**Kick-off: mobile manipulator (a cobot arm on a self-driving base)**

Our customer supplies machine builders, who will sell this vehicle as the loader for their own machine tools. It must drive between machines, carry trays of parts and load them unattended. Volume is 200 a year.

**Arm**
- Six axes. 5 kg at the flange, tool included, out to 800 mm from the arm's vertical axis with the tool pointing down.
- Joints turn at 150°/s or more and return to a taught point within ±0.05 mm.
- Customers fit their own tools to an ISO 9409-1-50-4-M6 flange. We deliver it ready to find and grip small parts.

**Vehicle**
- At most 1,050 × 750 mm over everything, arm folded, and 250 kg.
- Tray surface 650 to 850 mm above the floor, bearing 250 kg spread out. The customer's trays drop over four 16 mm pins, 200 × 190 mm apart.
- 1 m/s, over 8 mm sills and 1-in-25 ramps.
- It stops within 0.8 m of detecting a person, in any direction of travel. ISO 3691-4 and ISO 10218-1 apply.
- 5.5 hours between charges, at a dock or by hand.
- Indoor machine shops, 5 to 40 °C, some oil mist.
- Battery and motor drives must be replaceable without lifting the arm off.

**Money:** build cost below €30,000, and at most €80,000 for all our own tooling.

**Means:** we build robots and vehicles, with machining, sheet metal, welding and assembly in-house. Regular suppliers do forging, extrusion, every common kind of casting, moulding and forming in plastic and rubber, printing, gears, springs, electronics and coating.

The designer's answer:

## What the loads come to

With the tool pointing down, the shoulder sees its worst load when the arm is stretched level. I lay the links out at 427 and 357 mm, with 116 mm more to the tool axis: 900 mm in all. At the required 800 mm the elbow is then still bent about 60°, well away from its dead straight position.

- Shoulder: 5 kg × 9.81 × 0.9 m = 44 N·m. The moving arm, estimated at 16.9 kg with a mean lever of 0.46 m, adds 76 N·m. Total: 120 N·m.
- First wrist joint, tool down: 5.7 N·m from the payload and about 2.6 from the parts beyond it.
- Vehicle: an estimated 221 kg empty, 471 kg with a full deck.
- Tipping sideways: 120 N·m from the arm against 221 × 9.81 × 0.187 m = 405 N·m about the casters' inner contact line. It stands.

## Choices that shape the whole

| Question | Taken | Alternative | Why that loses |
|---|---|---|---|
| Where the arm stands | on a cabinet, deck at 740 mm | on the low base | a 182 mm deck misses the 650 mm minimum |
| Steering | two driven wheels at mid-length, four casters | four mecanum wheels | two more drives to pay for |
| Wheel load | linked rockers | spring-pressed drives | for equal grip, springs must press with 1,850 N, leaving the empty vehicle's casters only 320 N |
| Arm reducer | strain wave | planetary, 3 arcmin play | 0.8 mm of play at 900 mm |
| Main joint ratio | 101 | 81 or 161 | 104 N·m, or 112°/s |
| Arm castings | sand | die casting | six hollow shapes need six dies; the tooling budget stops that |
| Base covers | vacuum-formed | injection-moulded | a mould for a 600 mm wide shell would eat most of that budget |

## Six joints from two drive units

Base, shoulder and elbow share one unit, the three wrist joints a smaller one. Each stacks output flange, reducer, frameless motor, brake, encoders and driver board round a hollow wire tube.

| | Need | Motor through reducer | Reducer mean / peak | Brake |
|---|---|---|---|---|
| Large | 120 N·m | 1.6 × 101 × 0.8 = 129 | 140 / 204 | 2 × 101 = 202 |
| Small | 8.3 N·m | 0.45 × 101 × 0.8 = 36 peak | 14 / 36 | 0.5 × 101 = 50 |

A 3,000 rpm motor gives 178°/s. The 19-bit output encoder resolves 0.011 mm at 900 mm.

The reducers are stock sizes 25 and 14, 110 and 70 mm across, with crossed roller bearings that carry the link. Each housing has one bore that seats reducer, motor plate and seam seal. Links enter on spigots and are held by twelve radial countersunk screws, whose threads lie 0.1 mm nearer the shoulder so that the heads draw the faces together. A rubber band covers each ring.

The upper arm's waist is 83 mm across with a 4.5 mm wall. Even the 175 N·m peak gives only 175,000 / 20,700 mm³ = 8.5 MPa there.

## Keeping the driven wheels on the floor

On each side a front rocker carries one caster and the wheel drive. A rear rocker carries the other caster and leans on the front one's tail through a track roller. From the levers (104, 208, 270 and 146 mm), the tyres take a third of the front pivots' load and half of the rear pivots': about two fifths of an even load.

The tyre can drop 10 mm below the line of the casters and rise 17 mm above it. A 1-in-25 ramp foot asks for 6 to 7 mm.

A 25 mm pin carries each rocker. With a full deck, a front pin is bent by the tyre's 960 N at 77 mm from the post and the caster's 675 N at 21 mm, less the tail's 480 N at 34 mm: 72 N·m, or 47 MPa.

Each wheel needs 471 × 0.8 m/s² × 0.07 m / 2 = 13 N·m for a braking ramp of 0.8 m/s², and 471 × (0.8 + 0.39) × 0.07 / 2 = 20 N·m on a 1-in-25 descent. The drive gives 23 N·m rated and 68 peak.

## Seeing people, and stopping

Two laser scanners in opposite corners look through the 57 mm gap between base and cabinet. The wheel drivers hold the top speed to 1.0 m/s and brake at 0.8 m/s². Stopping takes 1.0² / 1.6 = 0.63 m, plus 0.12 m in 0.12 s of response: 0.75 m. On a 1-in-25 descent the empty vehicle's tyres then need a friction of 221 × (0.8 + 0.39) / 867 = 0.30 on an even load; a ramp of 1.2 m/s² would ask for 0.41, too much to count on where oil lies. The safety controller takes the wheels' torque off after 1.5 s, as the ramp alone lasts 1.0 / 0.8 = 1.25.

Stop buttons, bumpers and scanners work through two channels. The arm's supply passes two contactors in series, and spring brakes close when it drops.

## Materials and processes at 200 a year

| Pieces | Material | Process | What it asks of the shape |
|---|---|---|---|
| Foot, housings, links | A356 | sand-cast, machined | draft, cores, machined seats |
| Large output flanges, front plates | C45 | turned | seats that matter in one set-up |
| Small ones | 7075 | turned | same |
| Rotor shafts, wire tubes | C45 | turned, hardened and ground under the seals | straight journals |
| Chassis, riser | S235 | laser-cut, welded | slots that locate the plates |
| Rockers | S355 | laser-cut, machined | bosses bored after welding |
| Cabinet frame; skins, door | S235; DC01 | sawn tube; laser-cut and bent | vented tubes; open tray corners |
| Base covers | ABS | vacuum-formed, routed | 1° draft |
| Joint caps | ABS | moulded | three moulds serve 1,400 caps a year |
| Corner lights | clear resin | printed | no mould |
| Deck; arm plate, tool flange | 5052; 6061 | laser-cut; milled, turned | access from few sides |

Bought parts include the reducers, motors, brakes, encoders, wheel drives, casters, scanners, arm controller, camera and gripper. The camera corrects for where the vehicle has parked.

## Power and wires

A 51.2 V, 32 Ah pack holds 1,638 Wh. Using 90% at an estimated mean of 260 W gives 5.7 hours. Dock contacts and a hand socket sit at the rear, each with its own fuse.

The arm's supply and bus run from board to board through the wire tubes as loose high-flex cores, which must take up to 360° of twist each way; their life is to be tested. Base wiring crosses the chassis through windows, lined for all but the two thin antenna leads, whose windows still need the strip.

## Building it and getting back in

Joints are built and run in on the bench. The chassis is welded, then its pivot seats are reamed in line. Rockers, electrics and battery follow, then riser, cabinet and deck, and the arm from its foot outward. The covers slide on last, each with one plug.

For service the covers slide off lengthwise under the cabinet, the rear one once the isolator's handle and plate are off. The battery comes out at the front once its cover and button panel are off. Wheel drivers, converter and computer come up through a 194 × 220 mm hatch in the cabinet floor and out by the door.

## Check against the brief

| Target | Verdict |
|---|---|
| 5 kg at 800 mm, tool down | at most 39 + 76 = 115 of 125 N·m rated, but the 76 is estimated: open until the arm is weighed |
| 150°/s | met, 178°/s |
| ±0.05 mm | to be tested |
| ISO flange, tray pins | met: four M6 on 50 mm; four 16 mm pins, 200 × 190 mm apart |
| Find and grip small parts | camera and gripper fitted; to be tested |
| 1,050 × 750 mm | met: 910 × 645 over stop button, isolator handle and vent |
| 250 kg | met on the estimate, 221 kg |
| Deck height | met, 740 mm |
| 250 kg on the deck | met: with all of it at mid-span, the two top rails see 2,453 × 790 / 8 / 3,670 mm³ = 66 MPa of 235; the casters carry about 69 kg each of their 200, the front ones 113 if it is centred on the tray pins |
| 1 m/s | met, 1.0 m/s |
| Sills and ramps | travel suffices; from rest at a sill, the full vehicle's front casters need 2 × 675 × 0.87 = 1,170 N of push, a tyre friction of 0.6 on an even load, and of 1.1 on one centred on the tray pins: larger casters or a run-up must be worked out, then climbing tested |
| Stop in 0.8 m | 0.75 m by calculation, with the 0.12 s of response assumed; to be confirmed from the devices' data, then tested, above all downhill |
| 5.5 hours | not shown: 5.7 rests on an estimated 260 W, and 268 W is the limit; the mean draw must be measured over a working cycle |
| Oil mist, temperature, ISO 3691-4 | to be tested, the standard once the arm's limits are safety-rated; bumpers, grommets and edge trim are EPDM, which oil swells, and must change to an oil-resistant rubber |
| ISO 10218-1 | missed until the arm's limits are safety-rated |
| Battery and drives out, arm in place | met: battery by the front, the 90 × 76 mm drivers by the hatch |
| €30,000 and €80,000 | not costed, so open until parts and tooling are priced; stock reducers, sand castings, formed covers and printed lights serve them |

Weak spots that remain:
- With the tool tilted some 55° up from straight down and 5 kg centred at the fingers, the first wrist joint needs about 14.5 N·m, above its rated 14. If the arm is also stretched level, the shoulder needs about 126, just above its rated 125. That pose is for short moves only; the controller must still be made to limit the time in it.
- The gripper's 50 N holds about 2.5 kg by friction, at a coefficient of 0.5 and a factor of two. Heavier parts need shaped fingers.
- The arm has no hard stops; the controller limits its travel. A control fault could then swing the arm into someone, even within that travel, so its limits of travel, speed and force must be safety-rated before release. Still to be worked out are the limits themselves and how two channels watch them, from encoders and driver boards to the controller, which may call for a dearer one.
- Stopping on a 1-in-25 descent needs a tyre friction of about 0.30 when empty, even with the gentle braking ramp, so oily floors are a risk. That holds for an even load; a full one centred on the tray pins needs 0.32, and braking while driving forward lightens the tyres further, so the worst case must be worked out and this stop must be proved on an oiled descent before release.
- The bumpers' end caps clear the floor by only 18 mm.
- Reducer seat sizes must be confirmed against the supplier's drawing before patterns are made.

Two of these points weigh most and are still open in the model: its arm limits aren't safety-rated, and its reducer seat sizes are unconfirmed.

design.py (build123d, millimetres) builds the pieces and their assembly, and ends with product, the parts list, where each made piece names the folder of its shop programs. Its other words: bodies: what moves as one, the first standing still; joins: how the copies of a body hold; joints: a tree, each at 0 in the pose drawn; stops: copies that meet at the end of a range; loops: pins that close a linkage; couples: gears, screws, belts and cables; rolls: how it runs on the floor; cables: drawn only; order: each copy with the way it comes from, and how far; show: about six seconds of the product at work; along: threaded on before the wire is fixed; carries: the load of its use; yearly: how many are made in a year; spec: the ratings, loads, sizes and flows of such a product; drives: what moves each axis; tools: tool points with their payload; unit: two parts of one bought reducer or screw. Part 1 of 5:

FILE: design.py
"""Mobile manipulator: a six-axis 5 kg collaborative arm on a cabinet and a differential-drive base."""

import functools
import math
from collections import namedtuple
from types import SimpleNamespace

from build123d import *


# ---------------------------------------------------------------- shop standards
FIT = 0.04  # play of a pilot, taken off the shaft
TIGHT = 0.03  # interference of a press fit
SEAT_GRIP = 0.01  # a thin bearing's pressed ring
SLIP = 0.02  # play of its other ring, which slides into place
EASE = 0.4  # lead-in on every turned edge
EDGE_BREAK = 0.3  # of milled and cut edges that a hand meets
PITCH = {3: 0.5, 4: 0.7, 5: 0.8, 6: 1, 8: 1.25}
CORE = {3: 2.5, 4: 3.3, 5: 4.2, 6: 5, 8: 6.8}
CLEAR = {3: 3.4, 4: 4.5, 5: 5.5, 6: 6.6, 8: 9}
HEAD = {3: 5.5, 4: 7, 5: 8.5, 6: 10, 8: 13}
COUNTERBORE = {3: 6, 4: 8, 5: 10, 6: 11, 8: 15}
KEY = {3: 2.5, 4: 3, 5: 4, 6: 5, 8: 6}
SINK = 2.24  # ISO 10642 head, in diameters
BEND = 3.1  # a cable's tightest radius, in diameters
UP, DOWN, RIGHT, LEFT, BACK, FRONT = (0, 0, 1), (0, 0, -1), (1, 0, 0), (-1, 0, 0), (0, 1, 0), (0, -1, 0)
ON = (Align.CENTER, Align.CENTER, Align.MIN)
UNDER = (Align.CENTER, Align.CENTER, Align.MAX)

# ---------------------------------------------------------------- arm: axes and pose
SHOULDER_Z, UPPER_ARM, FOREARM, WRIST_OFFSET, FLANGE_REACH = 147, 427, 357, 141, 105
BASE_TURN, ELBOW_BEND, TOOL_TURN = 7, 68, -17
RATIO = 101  # 200 teeth on the fixed flexspline, 202 on the ring

# The two joint sizes. z runs from the turning seam to the cap, x toward the branch; most pairs are (from, to) in z or (diameter, length), but belly is (z, half width), band (width, depth) and tube (outside, inside).
# Their seats take stock hat-type strain wave units (SHG-2SO): size 25 is 110 across, with 12 holes on 102 and 16 M4 on 77; size 14 is 70 across, with 8 holes on 64 and 8 M3 on 44.
LARGE = SimpleNamespace(
    name="Large", rim=55, lip=57.5, belly=(56, 59.5), crown=51.5, full=2.45, length=144, tee=64, stub=81, blend=63, wrap=78, seam=(130, 90), band=(10, 1.5), panel=(40, 100, 30),
    # everything inside the joint
    wall=4.5, spigot=(96, 12), first=7.5, mouth=110, seam_seal=(95, 6), m=4, count=12, main_r=51, threads=16, out_r=38.5, dish=(56, 6), ledge_d=85,
    spline=(2, 14), spline_d=85, cup_d=62, race=(14, 33), hat=36, nose=24, plate=41, shelf=46, ledge=58,
    boss=(46, 30), seal=(32, 4), bearing="BEARING 6805", ring=(25, 28.8, 37, 7), front=36, rear=79, lip_d=30, wave_spring=(36.5, 32, 0.5, 80),
    stator=(45, 77), stator_d=76, shrink=0.09, gap_d=46, rotor_d=30, carrier_d=84, back=90, shaft_bore=21, flat=0.5,
    tube=(20, 16), tube_seal=(26, 4), tube_bearing="ball bearing 6704, 20 x 27 x 4", tube_ring=(20, 22.6, 27, 4),
    brake=(65, 15), brake_r=28.5, disc_d=50, code=(44, 3), reader=113, pillar_r=36, pillars=(30, 15), notch_r=30, lead=(35.5, 5.5), board=(92, 26), plug_r=38,
    cores=(3, 1.8), way_r=48.5, screws=dict(link=12, reducer=40, output=20, brake=30), torque=(125, 175),
)
SMALL = SimpleNamespace(
    name="Small", rim=38, lip=38, belly=(52, 41), crown=38, full=2.05, length=124, tee=60, stub=56, blend=47, wrap=78, seam=(109, 68), band=(8, 1.2), panel=(30,),
    # everything inside the joint
    wall=4, spigot=(65, 10), first=15, mouth=70, seam_seal=(60, 5), m=3, count=8, main_r=32, threads=8, out_r=22, dish=(32, 4), ledge_d=56,
    spline=(5, 12), spline_d=50, cup_d=35.5, race=(12, 26), hat=28.5, nose=17, plate=32, shelf=36, ledge=45,
    boss=(32, 24), seal=(26, 4), bearing=LARGE.tube_bearing, ring=LARGE.tube_ring, front=30, rear=63, lip_d=24.5, wave_spring=(26.5, 23.5, 0.3, 30),
    stator=(37, 60), stator_d=50, shrink=0.07, gap_d=32, rotor_d=24, carrier_d=55, back=71, shaft_bore=13, flat=0.5,
    tube=(12, 8), tube_seal=(18, 3), tube_bearing="ball bearing 6701, 12 x 18 x 4", tube_ring=(12, 14, 18, 4),
    brake=(42, 12.5), brake_r=18, disc_d=31, code=(28, 2.5), reader=91, pillar_r=24, pillars=(25, 20), notch_r=19, lead=(23, 3.2), board=(64, 17), plug_r=26,
    cores=(2, 1.4), way_r=32.5, screws=dict(link=10, reducer=30, output=16, brake=30), torque=(14, 36),
)
ELBOW = SimpleNamespace(rim=55, lip=55, belly=(50, 57.5), crown=53, full=2.7, length=111, tee=56, stub=70, blend=44, wrap=58, seam=(103.6, 103.6), panel=LARGE.panel, wall=4.5, pillar_r=34, port=56, end_wall=8)
BAND_STRETCH = 0.015  # a rubber band lies between two shoulders, over each ring of screws
SEAM_GAP = 0.5  # between a housing and the link that it turns on
LINK_SCREWS, DRAW = 12, 0.1  # each thread lies this much nearer the shoulder than its countersink, so that the heads draw the faces together
CLOCK_PIN, CLOCK_SLOT = (3, 6, 1.5, 2.5), (3.05, 2.8, 4.5)  # diameter, length, proud of the spigot, from the shoulder; width, into the wall, depth
DIAMOND_PIN = (3, 4, 0.8, 2.2)  # clocks a reducer on its output flange: diameter, length of shank and of head, width of the lands, and across the relief
FLANGE_SHOULDER, SEAM_SEAL_Z = 1.5, 2
CARRIER_RELIEF = 0.2  # the front plate alone centres the motor in the reducer's seat
OUTPUT_SCREWS, OUTPUT_WELL = 8, 4  # on each output flange, and the depth of their counterbores
WAVE_ROOM, WAVE_SQUEEZE = 1.5, 0.2  # the wave spring behind the floating bearing
PILOT, MOUNT_FLOOR, READ_GAP, READER_W, NOTCH_W = 1, 5, 0.5, 10, 12  # seats of brake and encoders; the notch passes the motor's plug
CAP_WALL, CAP_EDGE, CAP_RECESS, CAP_SPLIT, CAP_WELL, CAP_PORT, GATE_LAND, INLAY = 2.5, 3, 1.5, 1, 6.4, 8, 3.5, 1
CAP_COVE = CAP_WALL / 2  # rounds the inside corner between a cap's wall and its ceiling
CAP_RING = (3.4, 1, 0.5)  # the fine V seam round a cap's end face: from the edge, width and depth
CAP_GASKET, ELBOW_GASKET = (3.6, 1.5), (92, 80, 5)  # foam, squeezed by a third: width and thickness; outside, inside and thickness
BOARD_T, PILLAR_AF, PILLAR_STUD = 1.6, (4.5, 5.5), 5  # across flats under and over the board; the slim ones turn beside the brake
FLAT_PLUG, UPRIGHT_PLUG, SIGNAL_PLUG = 4, 15, 6.3  # how far over the board the wires leave a large board's right-angle plug, a small board's upright one, and the signal plugs
FLAT_PEGS = (36.3, 4.7, 3)  # the two pegs of the right-angle socket: from the axis, apart and across
PILLAR_TURN, BRAKE_TURN = 60, 90  # where the first of three pillars and of three brake screws stands; set apart, the screws leave room for a nut driver
PLUG_TURN = dict(keypad=36, motor=120, camera=157, link=207, brake=238, encoder=268, gripper=275, tube=330)  # sockets of the driver board; those under it lie where the housing's rim is low
UPPER_ARM_SHAPE = (56.3, 48.5, 41.5)  # radius at the ends, at a fifth of the length and at the waist
FOREARM_SHAPE = (38, 33.5, 30)
FOOT_ROWS = [(10, 70, 2.8), (18, 66, 2.65), (30, 61.5, 2.45), (45, 58, 2.2), (60, 56.3, 2.05), (73, 55.5, 2)]  # z, half width, fullness
FOOT_FLANGE, FOOT_WALL, FOOT_BOLT_R, FOOT_DOWEL_R, FOOT_SPOT = (72.5, 2.9, 12.5), 6, 66, 66, 1.5  # four M8 on PCD 132
FOOT_DOWEL, FOOT_DOWEL_DEPTH, FOOT_SLOT = 6, 7, 7  # one dowel locates the foot in a hole, the other clocks it in a slot of this length
FOOT_POCKET = (57.5, 4.5, 30)  # back of a bolt pocket, its half width there, and its flare in degrees
PLUG_X, PLUG_Z, PLUG_BOSS, PLUG_BORE, PLUG_SCREWS = -74, 24, (44, 46), 20, 30
TOOL_BODY, TOOL_ROOM, TOOL_SOCKET_Z, SOCKET_FLAT = 35, (54, 31), -24, (14, 16, 1)  # the socket stands on a flat: height, width and depth
SEAM, TOOL_SEAM_Z = (0.6, 0.3), -14  # width and depth of the seams round flange, camera and gripper
ISO_D, ISO_PCD, ISO_PILOT, ISO_DOWEL = 63, 50, (31.5, 6), 6  # ISO 9409-1-50-4-M6
CAMERA_SOCKET_Z, SOCKET_PITCH = 50, 0.5  # both tool sockets are mounted by an M8 x 0.5 thread
BRACKET_T, BRACKET_LEG, BRACKET_TENON, TENON_SCREWS = 9, (36, 7, 34), (22, 48, 10), 11  # leg: width, thickness, drop
CAMERA, CAMERA_Y, CAMERA_TOP, CAMERA_SCREWS = (66, 53, 11), -76, 4, (20, -26)  # width, height of the body and of the lamp ring
CAMERA_SEAM = 24  # under its top, level with the status window
CAMERA_LEAD, CAMERA_COIL = (4, 4), (-50, -48, 7)  # diameter and turns of its coiled lead, and where the coil starts, behind the camera
CAMERA_GLAND = (9, -34)  # across, and its end in x
GRIPPER, GRIPPER_FLATS, JAW_STROKE, JAW_TRACK = (61, 89), (34, 36), 17.5, (14, 15)
GRIPPER_SEAMS, GRIPPER_GLAND = (4, 66), (9, 5, 20)  # under its top; across, proud, and under its top
PINION_R, PINION_SHAFT = 4, (5, 12)
FINGER, FINGER_SCREWS, FINGER_STEP = (9.5, 10, 28), (3.5, 10.5), 17.5
FINGER_PAD = (1, 10, 10)

# ---------------------------------------------------------------- vehicle
PLAN = [(140, 440), (207, 421), (280, 352), (300, 322)]  # one corner of the plan that base and cabinet share
PLAN_TOP = [(134, 415), (196, 398), (266, 336), (297.2, 297)]  # the same at the top of the base's bevel
PLAN_R = 25
HALF_W, HALF_L = PLAN[-1][0], PLAN[0][1]
SKIRT_Z, CREASE_Z, BASE_TOP, COVER_T, COVER_EDGE, COVER_SPLIT = 25, 150, 182, 3, 6, 0.6
LEAN, ARCH_LIP = 1, 0.6  # draft of the formed covers, and the lip that is left where an arch is sawn open
TOP_PLAN, TOP_T = [(130, 402), (189, 386), (255, 328), (278, 294)], 5
FLOOR_T, PLATE_T, BRACKET_SHEET = 8, 5, 4  # chassis plates
FLOOR_Z = SKIRT_Z + FLOOR_T
FRAME_TOP = BASE_TOP - TOP_T
WEB_X, WEB_HALF, BEAM_Y, BEAM_HALF = 142.5, 395, 115, 245
WEB_WAYS, BEAM_WAYS, WAY_Z, WAY = (-345, -260, -160, 160, 250, 345), (-104, 0, 104), 135, (59, 53)  # cable windows
WAY_R, TRIM = 12, (1.5, 5)  # their corners; wall and lip of the strip that lines them
POST_X, POST_Y, PIVOT_Y, POST_D, PIVOT_POST = 170, 70, 208, 25, 40  # the square outer posts take the deck's load straight down to the rockers' pins
POSTS = [(x, y) for x in (-POST_X, POST_X) for y in (-PIVOT_Y, -POST_Y, POST_Y, PIVOT_Y)]
WHEEL, WHEEL_X, TYRE_T, HUB_CAP, CAP_SCREW_R, HUB_SCREW_R = (140, 44), 244, 8, (90, 2), 37, 18
AXLE_Z = WHEEL[0] / 2
ARCH = (73, 78)  # radius and centre height of the wheel arch
FRONT_X, REAR_X, ROCKER_T, ROCKER_HALF, ROCKER_EYE, ROCKER_NECK = 219, 201, 15, (25, 19), 36, (52, 56, 10)  # inner faces; half heights, front and rear; neck: from the pin, top, thickness at the nose
PIVOT_D, BOSS, BUSH, END_WASHER = 25, (40, 46), (28, 35, 1.5, 16.5), (35, 2.5)  # bush: outside, flange, its thickness, length
PIVOT_PLAY, PIVOT_FLOAT = 0.07, 0.3  # of the pin in its pressed bushes, and of the rocker between collar and washer
PIN_COLLAR, POST_SPOT, BOSS_COLLAR = (35, 3), (36, 1), 48  # the pin's collar and the spot face that it bears on; the collar that squares the boss in its rocker
COUPLING_Y, ROLLER, ROLLER_STUD, ROLLER_SLOT = 62, (26, 12, 0.6), (10, 23, 12), (30, 26.1, 8)  # track roller KR 26: its ring and shoulder; stud and thread; its slot
SWING = (-1.6, 2.8)  # of the front rocker: the tyre drops 10 mm below the line of the casters, and rises 17 above it
GEARBOX, DRIVE_FLANGE, DRIVE_SCREWS, MOTOR, OUTPUT = (64, 50), (70, 10), 56, (60, 135), (50, 264)
CASTER = SimpleNamespace(x=210, y=312, d=65, width=32, trail=23, height=88, plate=(72, 3), screws=56, sweep=124, pad=8)
SIDES = (1, -1)
QUARTERS = [(side, end) for end in (-1, 1) for side in SIDES]  # front right, front left, rear right, rear left
CASTERS = [(side * CASTER.x, end * CASTER.y) for side, end in QUARTERS]
SCANNER_AT, SCANNER_Z, SCANNER, HOOD, SCANNER_SCREWS = (212, -354), 151, (80, 33), (82, 44), 30
PANEL_WINDOW, PANEL_W, PANEL_TOP, PANEL_Z, PANEL_SCREWS = (213, 42, 128), 264, 140, 104, (120, 98)
PANEL_STOP_X, PANEL_FIRST, PANEL_STEP, PANEL_LAMP_Z = -74, -35, 31, 89
SIDE_SCREWS = [(88, 144), (88, 50), (205, 50)]
ISOLATOR_AT, SIDE_STOP_AT, STOP_CUP = (148, 139), (230, 94), (49.4, 14)
CUP_LIP = (3, 1.2)  # bears on the cover's face when the button is struck
LIGHT = [(349, 123), (319, 123), (319, 152), (303, 168), (253, 168), (253, 190), (318, 190), (349, 151)]  # (y, z) round a corner light
LIGHT_X, LIGHT_PROUD = 279, 2.5
LIGHT_FEEDS, LAMP = [(334, 138, 16, 276), (280, 171, 10, 291)], (10, 4)  # y, z, diameter and inner end of each hole that feeds a light; the lamp on it
BUMPER = (23, 41, 7, 248)  # from and to in z, thickness, where it ends in y
BUMPER_DROP = 5  # of its end caps
BUMPER_LEAD = (290, 37, 4)  # y, z and diameter of the hole behind it for its leads
BATTERY, BATTERY_Y, BATTERY_TONGUE, BATTERY_EAR = (236, 240, 140), -250, (100, 20, 4), (14, 4)
HANDLE, GUIDE, GUIDE_PLAY = (120, 32, 12, 34), (12, 10, 30), 0.5  # handle: width, reach, height, place; guide: thickness, depth and length of its lead-in
FUSE, FUSE_AT = (70, 30, 35), (45, 116)  # on the battery's front, beside its terminal
RISER, RISER_T, RISER_R = [(75, 343), (142, 290), (202, 195)], 3, 30
TRUNK = (0, 304, 60)  # x, y and diameter of the cable way up through the riser
HATCH, HATCH_Y = (194, 220, 10), 142  # through cabinet floor and top plate: wheel drivers, converter and computer come out this way, and by the door
LID, LID_SCREWS, LID_GRIP = (204, 252, 2), (160, 236), 25
ISOLATOR_BLOCK, ISOLATOR_STEM, ISOLATOR_SCREWS = (44, 42), (22, 26), 36  # the block stands on the side frame; its handle's stem; the square that its screws lie on
COVER_SOCKET, COVER_SOCKET_AT, SOCKET_NOSE = (30, 24, 22), (-174, -398), (12, 9)  # takes a cover's one plug, M12
COVER_PLUG, COVER_LEAD = (15, 42), (5, 7)  # its coiled lead, diameter and turns, stretches further than the cover slides
ANTENNA, ANTENNA_AT = (12, 60), (174, -398)  # radome across and high; one stands in each scanner's corner, outside the steel chassis and behind the plastic cover
JUNCTION, JUNCTION_AT = (30, 20, 14), (65, 132)  # gathers a cover's leads; along its left bevel, and height

# ---------------------------------------------------------------- cabinet
CABINET_Z, DECK_Z, SKIN_T, DECK_T, SHELF_T = 239, 740, 1.5, 8, 4
TUBE, RAIL_X, RAIL_HALF, ARM_BAR = (40, 2), 125, 415, (40, 20)  # frame
SHELF_TOP = CABINET_Z + SHELF_T
ROOF_Z = DECK_Z - DECK_T - SHELF_T
DECK_SCREWS = [(x, y) for x in (-275, 275) for y in (-280, 0, 150)] + [(0, -420), (-170, 405), (170, 405)]
ARM_Y, ARM_PLATE, ARM_BOLTS = 300, (218, 238, 15), (170, 190)
PINS, PIN = [(x, y) for x in (-100, 100) for y in (-290, -100)], (16, 15)
BLOCK, BLOCK_AT, BLOCK_HOLES, BLOCK_SCREWS = (60, 130, 26), (230, 285), (-52, -12, 54), (-32, 32)
DECK_GLAND, GLAND, ARM_CABLE = (-230, 365), (16, 20, 22), 10  # thread, across flats and length
DOOR_HALF, DOOR_Z, DOOR_GAP, DOOR_RETURN = 280, (275, 697), 2, 15
HINGE_Z, HINGE, HINGE_SCREWS = (621, 351), (19, 42, 4), (12, 13)
LATCH_Y, LATCH_Z = -225, (609, 361)
JAMB_DEPTH, JAMB_REACH, GASKET = 18.5, 18, (12, 5)
VENT_Z, VENT, VENT_CUT, LOUVRES, VENT_BAND = 487, (116, 12), 92, 10, 10
FAN_LEAD, FAN_LEAD_Z = 3, VENT_Z + 38
CLIP, CLIP_SADDLE = (14, 1.5), (6, 7, 4.5)  # holds the fan's lead: its pad, across and thick; the saddle's length, width and the height of its bore
DOOR_CLIP_Y, JAMB_CLIP_Y, LOOP_LEGS, LOOP_Z = 220, 205, ((254, 262), 175), 470  # between the clips the lead hangs in a loop: where its two legs fall, and where they turn
STOP_Z, STOP_WINDOW, STOP_DEPTH = 651, (76, 55), 36
CONTROLLER, CONTROLLER_Y = (160, 360, 402), -180
DIN_Y, DIN_Z, DIN_LENGTH = 185, 520, 260  # the rail, on a back plate as wide as it is long

# Electrical units of the base: places, size, mass and name
UNITS = {
    "Wheel driver": ([(-50, 72), (50, 72)], (90, 56, 45), 450, "servo driver 24 to 60 V, 15 A, 45 A peak, 24 V logic supply, CAN, safe stop 1 with monitored ramp, safe torque off, safe brake output and release input"),
    "Navigation computer": ([(-31, 185)], (130, 110, 60), 1500, "navigation computer 24 V 30 W with gyro, CAN, four Ethernet ports and WLAN"),
    "Safety controller": ([(-70, 320)], (90, 100, 70), 450, "two-channel safety controller 24 V, 20 inputs, monitored manual reset, 8 outputs with safe delay"),
    "Converter": ([(68, 184)], (56, 100, 40), 600, "DC converter, 36 to 72 V in, 24 V 10 A out"),
    "Contactor": ([(95, 348)], (50, 50, 65), 450, "DC contactor 80 V 100 A, 24 V coil, mirror contact"),
    "Charging relay": ([(-70, 388)], (50, 28, 40), 120, "DC relay 60 V 40 A, 24 V coil"),
    "Charging fuses": ([(15, 385)], (50, 28, 35), 90, "two-way fuse holder 80 V with a common feed, and fuses of 30 A and 20 A"),
    "Power block": ([(75, 285)], (80, 60, 45), 300, "two-pole fused distribution block 80 V 100 A"),
}
UNDER_HATCH = ("Wheel driver", "Navigation computer", "Converter")  # their ears point fore and aft, so that the screws stand in the opening
UNIT_EAR = (10, 2)
# Units on the cabinet's rail: places along it, width, mass and name
RAIL_UNITS = {
    "Breaker": ([-96], 36, 250, "two-pole DC circuit breaker 60 V 25 A, clips on a 35 mm rail"),
    "Arm contactor": ([-57, -18], 36, 260, "DC contactor 60 V 32 A, 24 V coil, mirror contact, clips on a 35 mm rail"),
    "Safety relay": ([15], 23, 200, "two-channel safety relay 24 V with instant and delayed contacts and feedback loop, clips on a 35 mm rail"),
    "Terminal block": ([57], 56, 200, "terminal block, 10 ways, 32 A, clips on a 35 mm rail"),
    "Network switch": ([102], 30, 300, "Ethernet switch 24 V, 5 ports, clips on a 35 mm rail"),
}
RAIL_UNIT = (90, 70)


# ---------------------------------------------------------------- sketches and holes
def polar(r, angle):
    return r * math.cos(math.radians(angle)), r * math.sin(math.radians(angle))


def around(r, count, first=0):
    return [polar(r, first + 360 * k / count) for k in range(count)]


def corners(w, h):
    return [(x * w / 2, y * h / 2) for x, y in ((1, 1), (-1, 1), (-1, -1), (1, -1))]


def outline(points, radius=0):
    """A face inside the points (u, v) or (u, v, corner radius)."""
    marks = []
    for a, b, c in zip(points[-1:] + points[:-1], points, points[1:] + points[:1]):
        r, tip = b[2] if len(b) > 2 else radius, Vector(*b[:2])
        u, v = (Vector(*a[:2]) - tip).normalized(), (Vector(*c[:2]) - tip).normalized()
        half = math.radians(u.get_angle(v)) / 2
        reach = r / math.tan(half)
        marks.append((tip + u * reach, tip + (u + v).normalized() * (r / math.sin(half) - r), tip + v * reach) if r else (tip, tip))
    edges = []
    for mark, following in zip(marks, marks[1:] + marks[:1]):
        if len(mark) == 3:
            edges.append(Edge.make_three_point_arc(*mark))
        if (following[0] - mark[-1]).length > 1e-6:
            edges.append(Edge.make_line(mark[-1], following[0]))
    face = Face(Wire(edges))
    return face if face.normal_at().Z > 0 else -face


def cut(sketches, plane=Plane.XY, reach=1000):
    """Cuts the outlines right through the piece that is being built."""
    for sketch in sketches:
        extrude(plane * sketch, reach, both=True, mode=Mode.SUBTRACT)


def window(x, y, w, h, r=0):
    return Pos(x, y) * outline(corners(w, h), r)


def disc(x, y, d):
    return Pos(x, y) * Face(Wire.make_circle(d / 2))


def inset(points, by, closed=True):
    """The points moved to the left of their path (inward, if it runs anticlockwise), by one distance or by one for each leg."""
    count, shifted = len(points), []
    for k, p in enumerate(points):
        legs = [(k - 1) % count] * (closed or k > 0) + [k] * (closed or k + 1 < count)
        normals = [Vector(points[i][1] - points[(i + 1) % count][1], points[(i + 1) % count][0] - points[i][0]).normalized() for i in legs]
        (n, a), (m, b) = ((normals[end], by[legs[end]] if isinstance(by, list) else by) for end in (0, -1))
        cosine = n.dot(m)
        shift = n * a if cosine > 0.99999 else (n * (a - b * cosine) + m * (b - a * cosine)) / (1 - cosine**2)
        shifted.append((p[0] + shift.X, p[1] + shift.Y))
    return shifted


def folded(path, t, r):
    """The section of a sheet that lies to the left of the path, bent at inner radius r."""
    left = [(b[0] - a[0]) * (c[1] - b[1]) > (b[1] - a[1]) * (c[0] - b[0]) for a, b, c in zip(path, path[1:], path[2:])]
    near = [(*p, q) for p, q in zip(path, [0, *(r + t * turn for turn in left), 0])]
    far = [(*p, q) for p, q in zip(inset(path, t, closed=False), [0, *(r + t * (not turn) for turn in left), 0])]
    return outline(near + far[::-1])


def whole(quarter):
    """A plan from one of its corners, anticlockwise from the front right."""
    right = [(x, -y) for x, y in quarter] + quarter[::-1]
    return right + [(-x, -y) for x, y in right]


def plan(quarter, by=0, radius=PLAN_R):
    return outline(inset(whole(quarter), by), radius - by)


def eased(profile, size=EASE):
    """A turned profile (r, z), anticlockwise, with its outer corners chamfered."""
    out = []
    for a, b, c in zip(profile[-1:] + profile[:-1], profile, profile[1:] + profile[:1]):
        u, v = Vector(*a) - Vector(*b), Vector(*c) - Vector(*b)
        if b[0] > 0 and u.cross(v).Z < 0 and abs(u.normalized().dot(v.normalized())) < 0.1:
            cut = min(size, 0.4 * u.length, 0.4 * v.length)
            out += [(b[0] + w.normalized().X * cut, b[1] + w.normalized().Y * cut) for w in (u, v)]
        else:
            out.append(b)
    return out


def steps(outside, inside=()):
    """A turned profile from (diameter, from z, to z) steps, each list rising."""
    out = [(d / 2, z) for d, *ends in outside for z in ends]
    return out + ([(d / 2, z) for d, *ends in inside for z in ends][::-1] or [(0, out[-1][1]), (0, out[0][1])])


def section(profile):
    """The half section of a round piece, ready to revolve about z."""
    return Plane.XZ * outline(profile)


# d: as drawn; depth: of the full diameter; kind: clear, drilled (after bending), tapped, reamed or bored; blind ones end in the drill's point; fine: the pitch, if it isn't the coarse one
Drilling = namedtuple("Drilling", "at along d depth kind blind sink bore fine", defaults=("clear", False, 0, None, None))


def holes(points, z, d, depth, along=DOWN, **more):
    return [Drilling((x, y, z), along, d, depth, **more) for x, y in points]


def moved(drillings, frame):
    return [h._replace(at=tuple(frame.from_local_coords(h.at)), along=tuple(frame.from_local_coords(h.along) - frame.origin)) for h in drillings]


def pitch_of(hole):
    return hole.fine or PITCH.get(hole.d, 1)


def drilled_depth(hole):
    """A blind thread is drilled two pitches further, a blind reamed hole 1 mm."""
    return hole.depth + hole.blind * {"tapped": 2 * pitch_of(hole), "reamed": 1}.get(hole.kind, 0)


def pilot_d(hole):
    return {"tapped": hole.d - hole.fine if hole.fine else CORE.get(hole.d), "reamed": hole.d - (0.2 if hole.d > 3 else 0.1)}.get(hole.kind, hole.d)


def drill(drillings):
    """Cuts the holes from the piece that is being built."""
    cutters = []
    for h in drillings:
        r, core, deep = h.d / 2, pilot_d(h) / 2, drilled_depth(h)
        mouth = [(h.bore[0] / 2, -1), (h.bore[0] / 2, h.bore[1]), (r, h.bore[1])] if h.bore else [(h.sink / 2 + 1, -1), (r, h.sink / 2 - r)] if h.sink else [(r, -1)]
        end = [(core, h.depth), (core, deep)] * (deep > h.depth) + [(0, deep + core * math.tan(math.radians(31)))] if h.blind else [(0, h.depth)]
        cutters.append(Plane(h.at, z_dir=h.along) * Solid.revolve(section([(0, -1), *mouth, (r, h.depth), *end]), 360, Axis.Z))
    add(cutters, mode=Mode.SUBTRACT)


# ---------------------------------------------------------------- arm: the skin
def girth(half, full, angle):
    """The radius of a rounded square; full is 2 for a circle."""
    return half / (abs(math.cos(angle)) ** full + abs(math.sin(angle)) ** full) ** (1 / full)


def hoop(points):
    return Wire([Edge.make_spline(points, periodic=True, parameters=list(range(len(points) + 1)))])


def squircle(z, half, full):
    return Face(hoop([(*polar(girth(half, full, math.radians(a)), a), z) for a in range(180, 540, 15)]))


def barrel_row(s, z):
    """Half width and fullness of a barrel: round at the seam, widest at the belly, a rounded square at the cap."""
    at, belly = s.belly
    if z < at:
        return belly + (s.lip - belly) * (1 - z / at) ** 2, 2
    share = ((z - at) / (s.length - at)) ** 2
    return belly + (s.crown - belly) * share, 2 + (s.full - 2) * share


def barrel(s, low, high, wall=0):
    rows = [(z, *barrel_row(s, z)) for z in (low + (high - low) * k / 8 for k in range(9))]
    return Solid.make_loft([squircle(z, half - wall, full).outer_wire() for z, half, full in rows])


def branch(s, link):
    """The blend from a barrel to the round end of its branch: a loft through saddle-shaped hoops."""
    def on_barrel(reach, c, n, sunk):
        z, angle = s.tee + s.blend * reach * c, math.radians(s.wrap) * reach * n * (0.82 + 0.18 * n * n)
        return Vector(*polar(girth(*barrel_row(s, z), angle) - sunk, math.degrees(angle)), z)

    ribs = []
    for c, n in around(1, 32):
        start, end = Vector(s.stub - link.band[0], link.rim * n, s.tee + link.rim * c), on_barrel(1, c, n, 0.5)
        back = ((on_barrel(0.9, c, n, 0.2) - end).normalized() + Vector(end.X, end.Y).normalized() * 0.12).normalized()
        pull = 0.38 * (end - start).length
        ribs.append(Edge.make_bezier(start, start - Vector(pull, 0, 0), end + back * pull, end))
    hoops = [hoop([rib.position_at(k / 8) for rib in ribs]) for k in range(9)]
    root = hoop([(0, 0.7 * link.rim * n, s.tee + 0.7 * link.rim * c) for c, n in around(1, 32)])
    return Solid(Shell([*Shell.make_loft(hoops).faces(), *Shell.make_loft([hoops[-1], root], ruled=True).faces(), Face(hoops[0]), Face(root)])).fix()


def tee_skin(s, link):
    return barrel(s, -8, s.length).fuse(branch(s, link))


def seam_plane(s, lift=0):
    """The slanted face between a housing and its cap: high over the branch, low at the back."""
    return Plane((0, 0, sum(s.seam) / 2 + lift), x_dir=(2 * s.belly[1], 0, s.seam[0] - s.seam[1]), z_dir=(s.seam[1] - s.seam[0], 0, 2 * s.belly[1]))


def stub_plane(s):
    return Plane((s.stub, 0, s.tee), x_dir=UP, z_dir=RIGHT)


# ---------------------------------------------------------------- arm: sockets, in which a spigot is held by radial screws under a band
def band_seat(s):
    return s.rim - s.band[1]


def socket_profile(s):
    """The ring at a socket's mouth, which lies at z = 0 and opens upward."""
    d, depth = s.spigot
    return [(d / 2, -s.band[0] - 1), (band_seat(s), -s.band[0] - 1), (band_seat(s), 0), (d / 2, 0)]


def socket_bore(s):
    d, depth = s.spigot
    return [(0, -depth - 0.5), (d / 2, -depth - 0.5), (d / 2, -EASE), (d / 2 + EASE, 0), (d / 2 + EASE, 1), (0, 1)]


def radial(s, r, z, d, depth, **more):
    return [Drilling((r * c, r * n, z - s.band[0] / 2), (-c, -n, 0), d, depth, **more) for c, n in around(1, LINK_SCREWS, s.first)]


def socket_holes(s, z=0):
    return radial(s, band_seat(s), z, CLEAR[s.m], band_seat(s) - s.spigot[0] / 2 + 1, sink=SINK * s.m)


def spigot_threads(s):
    return radial(s, s.spigot[0] / 2, DRAW, s.m, s.screws["link"] - band_seat(s) + s.spigot[0] / 2 + 2 * PITCH[s.m], kind="tapped", blind=True)


def clock_turn(s):
    """The pin that lets a spigot enter one way only stands midway between two screws."""
    return s.first + 2.5 * 360 / LINK_SCREWS


def clock_hole(s):
    d, length, proud, drop = CLOCK_PIN
    return [Drilling((*polar(s.spigot[0] / 2, clock_turn(s)), -drop), (*polar(-1, clock_turn(s)), 0), d, length - proud, "reamed", True)]


def clock_slot(s):
    width, deep, _ = CLOCK_SLOT
    return Rot(0, 0, clock_turn(s)) * window(s.spigot[0] / 2 + deep - 8, 0, 16, width, 1.25)


def add_socket(s, frame):
    revolve(frame * section(socket_profile(s)), Axis(frame.origin, frame.z_dir))
    revolve(frame * section(socket_bore(s)), Axis(frame.origin, frame.z_dir), mode=Mode.SUBTRACT)
    extrude(frame * clock_slot(s), -CLOCK_SLOT[2], mode=Mode.SUBTRACT)


def throat(s):
    """The cast bore behind a socket."""
    return s.spigot[0] / 2 - 2.5


def band_bore(s):
    return round(2 * band_seat(s) * (1 - BAND_STRETCH), 1)


def make_band(s):
    """As moulded; stretched onto its seat, it stands up to 0.8 mm proud."""
    with BuildPart() as band:
        revolve(section(steps([(2 * s.rim, -s.band[0], 0)], [(band_bore(s), -s.band[0], 0)])))
    return band.part


# ---------------------------------------------------------------- arm: housings and links
def housing_room(s, stock=0):
    """The hollow of a housing: the reducer's seat, the ledge that takes its screws, the belly, and the way into the branch."""
    with BuildPart() as way:
        with Locations(stub_plane(s)):
            Cylinder(throat(s), s.stub, align=UNDER)
        Cylinder(s.mouth / 2 + s.wall, s.ledge, align=ON, mode=Mode.SUBTRACT)
    with BuildPart() as room:
        revolve(section(steps([(s.mouth - 2 * stock, -8, s.shelf - stock), (s.ledge_d - 2 * stock, s.shelf - stock, s.ledge + 1)])))
        add(barrel(s, s.ledge, s.length + 1, s.wall))
        add(way.part)
    return room.part


def main_circle(s):
    return around(s.main_r, s.count, 180 / s.count)


def ledge_holes(s):
    return holes(main_circle(s), s.shelf, s.m, s.ledge - s.shelf + 0.5, UP, kind="tapped")


def mouth_profile(s):
    """The lead-in of the one bore that seats the motor, the reducer and the seam's seal."""
    r = s.mouth / 2
    return [(0, SEAM_GAP), (r + EASE, SEAM_GAP), (r, SEAM_GAP + EASE), (0, SEAM_GAP + EASE)]


def make_housing(s):
    with BuildPart() as housing:
        add(tee_skin(s, s))
        split(bisect_by=Plane.XY.offset(SEAM_GAP), keep=Keep.TOP)
        split(bisect_by=seam_plane(s), keep=Keep.BOTTOM)
        add(housing_room(s), mode=Mode.SUBTRACT)
        add_socket(s, stub_plane(s))
        revolve(section(mouth_profile(s)), mode=Mode.SUBTRACT)
        drill(ledge_holes(s) + moved(socket_holes(s), stub_plane(s)))
    return housing.part


def camera_socket_plane():
    out = polar(1, 180 + TOOL_TURN)
    return Plane((*polar(barrel_row(SMALL, CAMERA_SOCKET_Z)[0], 180 + TOOL_TURN), CAMERA_SOCKET_Z), x_dir=DOWN, z_dir=(*out, 0))


def camera_socket_hole():
    """Opens into the room round the motor, above the ledge."""
    return moved(holes([(0, 0)], 0, 8, SMALL.wall + 1, kind="tapped", fine=SOCKET_PITCH), camera_socket_plane())


def make_tool_wrist_housing():
    with BuildPart() as housing:
        add(make_housing(SMALL))
        drill(camera_socket_hole())
    return housing.part


ELBOW_MOUTH = Plane((0, 0, 0), x_dir=RIGHT, z_dir=DOWN)


def elbow_room():
    s, shoulder = ELBOW, LARGE.spigot[1] + 5
    with BuildPart() as room:
        add(barrel(s, shoulder, s.seam[0] - s.end_wall, s.wall))
        revolve(section(steps([(2 * throat(LARGE), -8, shoulder + 1), (s.port, shoulder + 1, s.length)])))
        with Locations(stub_plane(s)):
            Cylinder(throat(SMALL), s.stub, align=UNDER)
    return room.part


def pillar_circle(s):
    return around(s.pillar_r, 3, PILLAR_TURN)


def elbow_holes():
    lid = holes(pillar_circle(ELBOW), ELBOW.seam[0], 3, ELBOW.end_wall + 0.5, kind="tapped")
    return lid + moved(socket_holes(LARGE), ELBOW_MOUTH) + moved(socket_holes(SMALL), stub_plane(ELBOW))


def make_elbow():
    with BuildPart() as elbow:
        add(tee_skin(ELBOW, SMALL))
        split(bisect_by=Plane.XY.offset(LARGE.band[0]), keep=Keep.TOP)
        split(bisect_by=seam_plane(ELBOW), keep=Keep.BOTTOM)
        add(elbow_room(), mode=Mode.SUBTRACT)
        add_socket(LARGE, ELBOW_MOUTH)
        add_socket(SMALL, stub_plane(ELBOW))
        drill(elbow_holes())
    return elbow.part


UPPER_ARM_TUBE = (LARGE, UPPER_ARM - 2 * LARGE.stub, UPPER_ARM_SHAPE)
FOREARM_TUBE = (SMALL, FOREARM - ELBOW.stub - SMALL.stub, FOREARM_SHAPE)


def waisted(length, shape, less=0, start=0):
    """The flank of a link, from end to end."""
    end, near, waist = shape
    rows = [(end, start), (near, length / 5), (waist, length / 2), (near, length * 4 / 5), (end, length - start)]
    return Edge.make_spline([(r - less, 0, z) for r, z in rows])


def closed(flank, *points):
    """A half section: the flank, and straight lines through (r, z) back to its start."""
    way = [flank @ 1, *(Vector(r, 0, z) for r, z in points), flank @ 0]
    return Face(Wire([flank, *(Edge.make_line(a, b) for a, b in zip(way, way[1:]))]))


def link_bore(s):
    return s.spigot[0] / 2 - 2 * s.m - 1


def link_room(s, length, shape, past):
    neck, taper = link_bore(s), 2 * s.wall
    flank = waisted(length, (shape[0] - 1.5, *shape[1:]), s.wall, taper + 1)
    return closed(flank, (neck, length - 1), (neck, length + past), (0, length + past), (0, -past), (neck, -past), (neck, 1))


def link_holes(s, length):
    through = [h._replace(depth=s.spigot[0] / 2 - link_bore(s) + 0.5, blind=False) for h in spigot_threads(s)] + clock_hole(s)
    return through + moved(through, Plane((0, 0, length), x_dir=RIGHT, z_dir=DOWN))


def make_link(s, length, shape):
    r, depth = (s.spigot[0] - FIT) / 2, s.spigot[1]
    end = [(r, 0), (r, EASE - depth), (r - EASE, -depth), (0, -depth)]
    with BuildPart() as link:
        revolve(closed(waisted(length, shape), *((x, length - z) for x, z in end), *end[::-1]))
        revolve(link_room(s, length, shape, depth), mode=Mode.SUBTRACT)
        drill(link_holes(s, length))
    return link.part


def make_upper_arm():
    return make_link(*UPPER_ARM_TUBE)


def make_forearm():
    return make_link(*FOREARM_TUBE)


FOOT_MOUTH = Plane.XY.offset(SHOULDER_Z - LARGE.tee)
PLUG_PLANE = Plane((PLUG_X, 0, PLUG_Z), x_dir=FRONT, z_dir=LEFT)


def foot_pockets(grow=0):
    """Four V-shaped pockets over the bolts, drafted for the sand."""
    back, half, flare = FOOT_POCKET
    wide = half + 40 * math.tan(math.radians(flare))
    vee = outline(inset([(back, half), (back, -half), (back + 40, -wide), (back + 40, wide)], -grow), 3 + grow)
    low = FOOT_FLANGE[2] - 4 * grow
    pocket = Solid.extrude_taper(Pos(0, 0, low) * vee, (0, 0, FOOT_ROWS[-1][0] + 1 - low), 1.2 if grow else -1.2)
    return [pocket.rotate(Axis.Z, 45 + 90 * k) for k in range(4)]


def foot_body(stock=0):
    half, full, thick = FOOT_FLANGE
    width, height = PLUG_BOSS
    boss = [(-width / 2 - stock / 20, -stock), (width / 2 + stock / 20, -stock), (width / 2 - height / 20, height, 8), (height / 20 - width / 2, height, 8)]
    with BuildPart() as body:
        loft([squircle(*row) for row in FOOT_ROWS])
        extrude(Plane.YZ.offset(PLUG_X - 2 * stock) * outline(boss), 24 + 2 * stock)
        loft([squircle(-stock, half + 0.1 + stock / 40, full), squircle(thick, half - 0.2, full)], ruled=True)
        add(foot_pockets(), mode=Mode.SUBTRACT)
    return body.part


def foot_room(past=1):
    rows = [(-past, FOOT_ROWS[1][1]), *(row[:2] for row in FOOT_ROWS[1:5])]
    with BuildPart() as room:
        revolve(section([(0, -past), *((half - FOOT_WALL, z) for z, half in rows), (0, rows[-1][0])]))
        add(foot_pockets(FOOT_WALL + 1), mode=Mode.SUBTRACT)
        Cylinder(throat(LARGE), FOOT_MOUTH.origin.Z + past, align=ON)
    return room.part


def foot_holes():
    bolts = holes(around(FOOT_BOLT_R, 4, 45), FOOT_FLANGE[2], CLEAR[8], FOOT_FLANGE[2], bore=(14, FOOT_SPOT))
    dowel = holes([(0, FOOT_DOWEL_R)], 0, FOOT_DOWEL, FOOT_DOWEL_DEPTH, UP, kind="reamed", blind=True)
    plug = holes([(0, 0)], 0, PLUG_BORE, 24) + holes(around(PLUG_SCREWS / 2, 2), 0, 3, 7, kind="tapped", blind=True)
    return bolts + dowel + moved(plug, PLUG_PLANE) + moved(socket_holes(LARGE), FOOT_MOUTH)


def foot_slot():
    """Points at the dowel hole, and so takes up the scatter in the distance of the two dowels."""
    with BuildSketch(mode=Mode.PRIVATE) as slot, Locations((0, -FOOT_DOWEL_R)):
        SlotOverall(FOOT_SLOT, FOOT_DOWEL + FIT, rotation=90)
    return slot.sketch


def make_foot():
    with BuildPart() as foot:
        add(foot_body())
        add(foot_room(), mode=Mode.SUBTRACT)
        add_socket(LARGE, FOOT_MOUTH)
        extrude(foot_slot(), FOOT_DOWEL_DEPTH, dir=UP, mode=Mode.SUBTRACT)
        drill(foot_holes())
    return foot.part


def board_z(s):
    return s.back + s.pillars[0]


def cap_seat(s):
    """Where the cap's three bosses bear."""
    return s.seam[0] if s is ELBOW else board_z(s) + BOARD_T + s.pillars[1]


def well_z(s):
    return s.length - CAP_RECESS - 3.2


def cap_panel(half, side=None, corner=None):
    """The outline of a cap's recess: a circle, or a cushion with these radii at its sides and corners."""
    if not side:
        return Face(Wire.make_circle(half))
    with BuildSketch(mode=Mode.PRIVATE) as panel:
        Rectangle(2 * side, 2 * side)
        for middle in around(side - half, 4):
            with Locations(middle):
                Circle(side, mode=Mode.INTERSECT)
        fillet([v for v in panel.vertices() if min(abs(v.X), abs(v.Y)) > 1], corner)
    return panel.sketch.face()


def cap_ring(s):
    (half, full), (edge, width, depth) = barrel_row(s, s.length), CAP_RING
    root = half - edge - width / 2
    outer, inner = (Solid.make_loft([squircle(s.length + depth * rise, root + side * width * (1 + rise) / 2, full).outer_wire() for rise in (-1, 1)], ruled=True) for side in (1, -1))
    return outer.cut(inner)


def brim(s, top, r, wall=0):
    """The rounded end of a barrel, or of the room inside its wall."""
    rows = [(top - r + rise, wall + r - run) for run, rise in (polar(r, 18 * k) for k in range(6))]
    return Solid.make_loft([squircle(z, barrel_row(s, z)[0] - back, barrel_row(s, z)[1]).outer_wire() for z, back in rows])


def cap_outside(s):
    with BuildPart() as outside:
        add(barrel(s, min(s.seam) - 6, s.length - CAP_EDGE))
        add(brim(s, s.length, CAP_EDGE))
        add(cap_ring(s), mode=Mode.SUBTRACT)
        extrude(Pos(0, 0, s.length - CAP_RECESS) * cap_panel(*s.panel), CAP_RECESS + 1, dir=UP, mode=Mode.SUBTRACT)
        with Locations(*((x, y, well_z(s)) for x, y in pillar_circle(s))):
            Cone(CAP_WELL / 2, CAP_WELL / 2 + 0.1, 5, align=ON, mode=Mode.SUBTRACT)
    return outside.part


def cap_room(s):
    ceiling = s.length - CAP_RECESS - CAP_WALL
    with BuildPart() as room:
        add(barrel(s, min(s.seam) - 8, ceiling - CAP_COVE, CAP_WALL))
        add(brim(s, ceiling, CAP_COVE, CAP_WALL))
        with Locations(*((x, y, cap_seat(s)) for x, y in pillar_circle(s))):
            Cone(CAP_WELL / 2 + 1.4, CAP_WELL / 2 + 1.6, 5, align=ON, mode=Mode.SUBTRACT)
        with Locations(*((x, y, cap_seat(s) - 1) for x, y in pillar_circle(s))):
            Cylinder(CLEAR[3] / 2, well_z(s) - cap_seat(s) + 1, align=ON)
        with Locations((0, 0, ceiling - 1)):
            Cylinder(CAP_PORT / 2, CAP_WALL + 1, align=ON)  # for the keypad's lead
    return room.part


def cap_parting(s):
    return seam_plane(s).offset(0 if s is ELBOW else CAP_SPLIT)


def make_cap(s):
    with BuildPart() as cap:
        add(cap_outside(s))
        add(cap_room(s), mode=Mode.SUBTRACT)
        split(bisect_by=cap_parting(s), keep=Keep.TOP)
        split(bisect_by=Plane.YZ.offset(-barrel_row(s, s.seam[1] + GATE_LAND - CAP_SPLIT * (s is ELBOW))[0]), keep=Keep.TOP)  # where the gate is trimmed
    return cap.part


def seam_outline(s, inward):
    """The edge of a housing's slanted face, in that face's plane, as a run of arcs."""
    seam, marks = seam_plane(s), []
    for angle in range(0, 360, 10):
        z = seam.origin.Z
        for _ in range(4):
            x, y = polar(girth(*barrel_row(s, z), math.radians(angle)) - inward, angle)
            z = seam.origin.Z - x * seam.z_dir.X / seam.z_dir.Z
        marks.append(tuple(seam.to_local_coords(Vector(x, y, z)))[:2])
    return Face(Wire([Edge.make_three_point_arc(*(marks + marks[:1])[k:k + 3]) for k in range(0, len(marks), 2)]))


def make_cap_gasket(s):
    width, t = CAP_GASKET
    with BuildPart() as gasket:
        extrude(seam_outline(s, 0.2), t, dir=UP)
        extrude(seam_outline(s, 0.2 + width), t, dir=UP, mode=Mode.SUBTRACT)
    return gasket.part


def make_elbow_gasket():
    outside, inside, t = ELBOW_GASKET
    return make_round([(outside, 0, t)], [(inside, 0, t)])


def make_inlay(s):
    """Hides the cap's screws and closes its port; it sits on adhesive tape and is peeled off for service."""
    with BuildPart() as inlay:
        extrude(cap_panel(*(size - 0.4 for size in s.panel)), INLAY, dir=UP)
    return inlay.part


# ---------------------------------------------------------------- arm: the drive in each joint
def tube_seat(s):
    return s.tube[0] - 1


def collar_z(s):
    return SEAM_SEAL_Z + s.seam_seal[1] + 1


def output_flange_profile(s):
    """Its shoulder turns in the housing's mouth with a narrow gap, and the seal's lip runs on its collar."""
    (d, depth), track = s.spigot, s.seam_seal[0]
    floor = s.dish[1] - depth
    outside = [(d - FIT, -depth, 0), (s.mouth - 0.4, 0, FLANGE_SHOULDER), (track, FLANGE_SHOULDER, collar_z(s))]
    return eased(steps(outside, [(s.dish[0], -depth, floor), (tube_seat(s), floor, s.spline[0]), (s.spline_d, s.spline[0], collar_z(s))]))


def output_turn(s):
    """Keeps the output screws clear of the radial threads."""
    return s.first - 90 / LINK_SCREWS


def output_circle(s):
    return around(s.out_r, OUTPUT_SCREWS, output_turn(s))


def output_head_z(s):
    return OUTPUT_WELL - s.spigot[1]


def dowel_turn(s):
    return output_turn(s) + 2.5 * 360 / s.threads


def dowel_at(s):
    return polar(s.out_r, dowel_turn(s))


def output_flange_holes(s):
    depth = s.spigot[1]
    bolts = holes(output_circle(s), -depth, CLEAR[s.m], depth + s.spline[0], UP, bore=(COUNTERBORE[s.m], OUTPUT_WELL))
    return bolts + holes([dowel_at(s)], s.spline[0], *DIAMOND_PIN[:2], kind="reamed", blind=True)

def make_output_flange(s):
    with BuildPart() as flange:
        revolve(section(output_flange_profile(s)))
        drill(output_flange_holes(s) + spigot_threads(s) + clock_hole(s))
    return flange.part


def output_ring_z(s):
    return s.reader + READ_GAP


def tube_rounds(s):
    """Diameter, from and to of the press seat, of the seal's track and of the shank that carries the bearing; all three are ground, and the track is hardened."""
    track = wave_z(s)[0] + s.tube_seal[1] + 3
    return [(tube_seat(s) + TIGHT, s.dish[1] - s.spigot[1], s.spline[0]), (s.tube[0] - SLIP, s.spline[0], track), (s.tube[0] - SLIP, track, output_ring_z(s))]


def wire_tube_profile(s, stock=0):
    (seat, low, shoulder), _, (shank, _, ring) = tube_rounds(s)
    high = ring + s.code[1]
    return eased(steps([(seat + 2 * stock, low, shoulder), (shank + 2 * stock, shoulder, ring), (tube_seat(s) - FIT, ring, high)], [(s.tube[1], low, high)]), 0.3)


def make_wire_tube(s):
    with BuildPart() as tube:
        revolve(section(wire_tube_profile(s)))
    return tube.part


def stator_seat(s):
    """Shrunk onto the stator; about half of the grip is left when the aluminium is 60 K warm."""
    return s.stator_d - s.shrink


def front_plate_profile(s):
    (boss, low), top = s.boss, s.front + s.ring[3] + 1
    outside = [(boss, low, s.hat), (s.mouth - FIT, s.hat, s.plate), (stator_seat(s) - FIT, s.plate, top)]
    return eased(steps(outside, [(s.seal[0], low, low + s.seal[1]), (s.lip_d, low + s.seal[1], s.front), (s.ring[2] + SLIP, s.front, top)]))


def front_plate_holes(s):
    return holes(main_circle(s), s.plate, CLEAR[s.m], s.plate - s.hat)


def make_front_plate(s):
    with BuildPart() as plate:
        revolve(section(front_plate_profile(s)))
        drill(front_plate_holes(s))
    return plate.part


def brake_z(s):
    """From and to."""
    return s.back - PILOT, s.back - PILOT + s.brake[1]


def spring_seat_z(s):
    return s.rear + s.ring[3] + WAVE_ROOM


def carrier_profile(s):
    """The rear bearing floats in its seat, before a wave spring; the brake is centred by a recess in the back."""
    seat, brake = spring_seat_z(s), brake_z(s)[0]
    inside = [(stator_seat(s), s.plate, s.stator[1]), (s.stator_d - 4, s.stator[1], s.rear), (s.ring[2] + SLIP, s.rear, seat), (s.lip_d, seat, brake), (s.brake[0], brake, s.back)]
    return eased(steps([(s.mouth - CARRIER_RELIEF, s.plate, s.shelf), (s.carrier_d, s.shelf, s.back)], inside))


def brake_circle(s):
    return around(s.brake_r, 3, BRAKE_TURN)


def carrier_holes(s):
    brake = brake_z(s)[0]
    back = holes(brake_circle(s), brake, 3, brake - s.rear + 0.5, kind="tapped") + holes(pillar_circle(s), s.back, 3, PILLAR_STUD + 1, kind="tapped", blind=True)
    return holes(main_circle(s), s.plate, CLEAR[s.m], s.shelf - s.plate, UP) + back


def motor_notch(s):
    return Rot(0, 0, PLUG_TURN["motor"]) * window(s.notch_r + 15, 0, 30, NOTCH_W, 3.5)


def make_carrier(s):
    with BuildPart() as carrier:
        revolve(section(carrier_profile(s)))
        extrude(Pos(0, 0, s.stator[1]) * motor_notch(s), s.back - s.stator[1], mode=Mode.SUBTRACT)
        drill(carrier_holes(s))
    return carrier.part


def wave_z(s):
    """From and to of the wave generator."""
    return s.spline[0] + 1, s.spline[1] + 5


def shaft_seats(s):
    """From and to of the wave generator's seat, the rotor, the brake's hub and the code ring."""
    (low, high), ring = wave_z(s), s.reader - MOUNT_FLOOR - READ_GAP - s.code[1]
    return SimpleNamespace(wave=(low + s.tube_seal[1] + 0.5, high), rotor=(s.stator[0] + 2, s.stator[1] - 2), hub=(s.rear + s.ring[3] + 1, ring), code=(ring, ring + s.code[1]))


def journal_d(s):
    return s.ring[0] + SEAT_GRIP


def hub_seat(s):
    return s.ring[0] - 1


def rotor_shaft_profile(s, stock=0):
    at, journal, inner, seat = shaft_seats(s), s.ring[0], s.front + s.ring[3], journal_d(s) + 2 * stock
    step = journal + 2.5
    outside = [
        (s.nose - FIT, *at.wave), (seat, at.wave[1], inner), (step, inner, at.rotor[0] - 2), (s.rotor_d + 3, at.rotor[0] - 2, at.rotor[0]), (s.rotor_d - FIT, at.rotor[0], s.stator[1]),
        (step, s.stator[1], s.rear), (seat, s.rear, at.hub[0]), (hub_seat(s) - FIT, *at.hub), (journal - 2 - FIT, *at.code),
    ]
    return eased(steps(outside, [(s.shaft_bore, at.wave[0], at.code[1])]), 0.3)


def shaft_flats(s):
    """From the axis, and from and to, for the wave generator and for the brake's hub."""
    at = shaft_seats(s)
    return [(s.nose / 2 - s.flat, at.wave[0] - 1, at.wave[1]), (hub_seat(s) / 2 - s.flat, at.hub[0], at.code[1] + 1)]


def make_rotor_shaft(s):
    with BuildPart() as shaft:
        revolve(section(rotor_shaft_profile(s)))
        for x, low, high in shaft_flats(s):
            with Locations((x, 0, low)):
                Box(3, s.ring[0], high - low, align=(Align.MIN, Align.CENTER, Align.MIN), mode=Mode.SUBTRACT)
    return shaft.part


def make_driver_board(s):
    with BuildPart() as board:
        revolve(section(steps([(s.board[0], 0, BOARD_T)], [(s.board[1], 0, BOARD_T)])))
        drill(holes(pillar_circle(s), BOARD_T, 3.2, BOARD_T))
        if s is LARGE:
            r, apart, d = FLAT_PEGS
            cut([Rot(0, 0, PLUG_TURN["tube"]) * disc(r, side * apart / 2, d) for side in SIDES])
    return board.part


def make_round(outside, inside=(), drillings=()):
    """A plain round bought part."""
    with BuildPart() as part:
        revolve(section(steps(outside, inside)))
        if drillings:
            drill(drillings)
    return part.part


def cut_flatted_bore(s, d, low, high):
    with BuildSketch(Plane.XY.offset(low)) as bore:
        Circle(d / 2)
        with Locations((d / 2 - s.flat + 0.02, 0)):
            Rectangle(3, d, align=(Align.MIN, Align.CENTER), mode=Mode.SUBTRACT)
    extrude(bore.sketch, high - low, mode=Mode.SUBTRACT)


def raceway(s, play):
    """The crossed rollers' track, rising."""
    r, middle, size = s.spline_d / 2 + 0.5 + play, sum(s.race) / 2, s.m / 2
    return [(r, middle - size), (r + size * 0.6, middle), (r, middle + size)]


def make_output_race(s):
    r = s.spline_d / 2 + 0.5
    with BuildPart() as race:
        revolve(section([(s.cup_d / 2 + 1.5, s.spline[1]), (r, s.spline[1]), *raceway(s, 0), (r, s.race[1] - 1), (s.cup_d / 2 + 1.5, s.race[1] - 1)]))
    return race.part


def make_fixed_race(s):
    r, rim = s.spline_d / 2 + 0.55, (s.mouth - FIT) / 2
    with BuildPart() as race:
        revolve(section([(r, s.race[0]), (rim, s.race[0]), (rim, s.race[1]), (r, s.race[1]), *raceway(s, 0.05)[::-1]]))
        drill(holes(main_circle(s), s.race[1], CLEAR[s.m], s.race[1] - s.race[0]))
    return race.part


def spline_threads(s):
    return holes(around(s.out_r, s.threads, output_turn(s)), s.spline[0], s.m, s.spline[1] - s.spline[0], UP, kind="tapped")


def make_circular_spline(s):
    return make_round([(s.spline_d - FIT, *s.spline)], [(s.cup_d + 0.2, *s.spline)], spline_threads(s) + holes([dowel_at(s)], s.spline[0], DIAMOND_PIN[0], DIAMOND_PIN[1] + 1, UP))


def make_flexspline(s):
    low = wave_z(s)[0]
    return make_round([(s.cup_d, low, s.race[1]), (s.mouth - FIT, s.race[1], s.hat)], [(s.cup_d - 1.2, low, s.hat)], holes(main_circle(s), s.hat, CLEAR[s.m], s.hat - s.race[1]))


def make_wave_generator(s):
    """Slides onto the shaft's flat; its hub is recessed for the seal that runs on the wire tube."""
    (low, high), (d, width) = wave_z(s), s.tube_seal
    with BuildPart() as wave:
        revolve(section(steps([(s.cup_d - 1.4, low, s.spline[1]), (s.nose + 8, s.spline[1], high)])))
        cut_flatted_bore(s, s.nose, low, high)
        with Locations((0, 0, low)):
            Cylinder(d / 2, width, align=ON, mode=Mode.SUBTRACT)
    return wave.part


def make_stator(s):
    with BuildPart() as stator:
        revolve(section(steps([(s.stator_d, *s.stator)], [(s.gap_d, *s.stator)])))
        with Locations((0, 0, s.stator[0])), PolarLocations(s.gap_d / 2, 18):
            Box(s.gap_d / 7, 1.5, s.stator[1] - s.stator[0], align=ON, mode=Mode.SUBTRACT)
    return stator.part
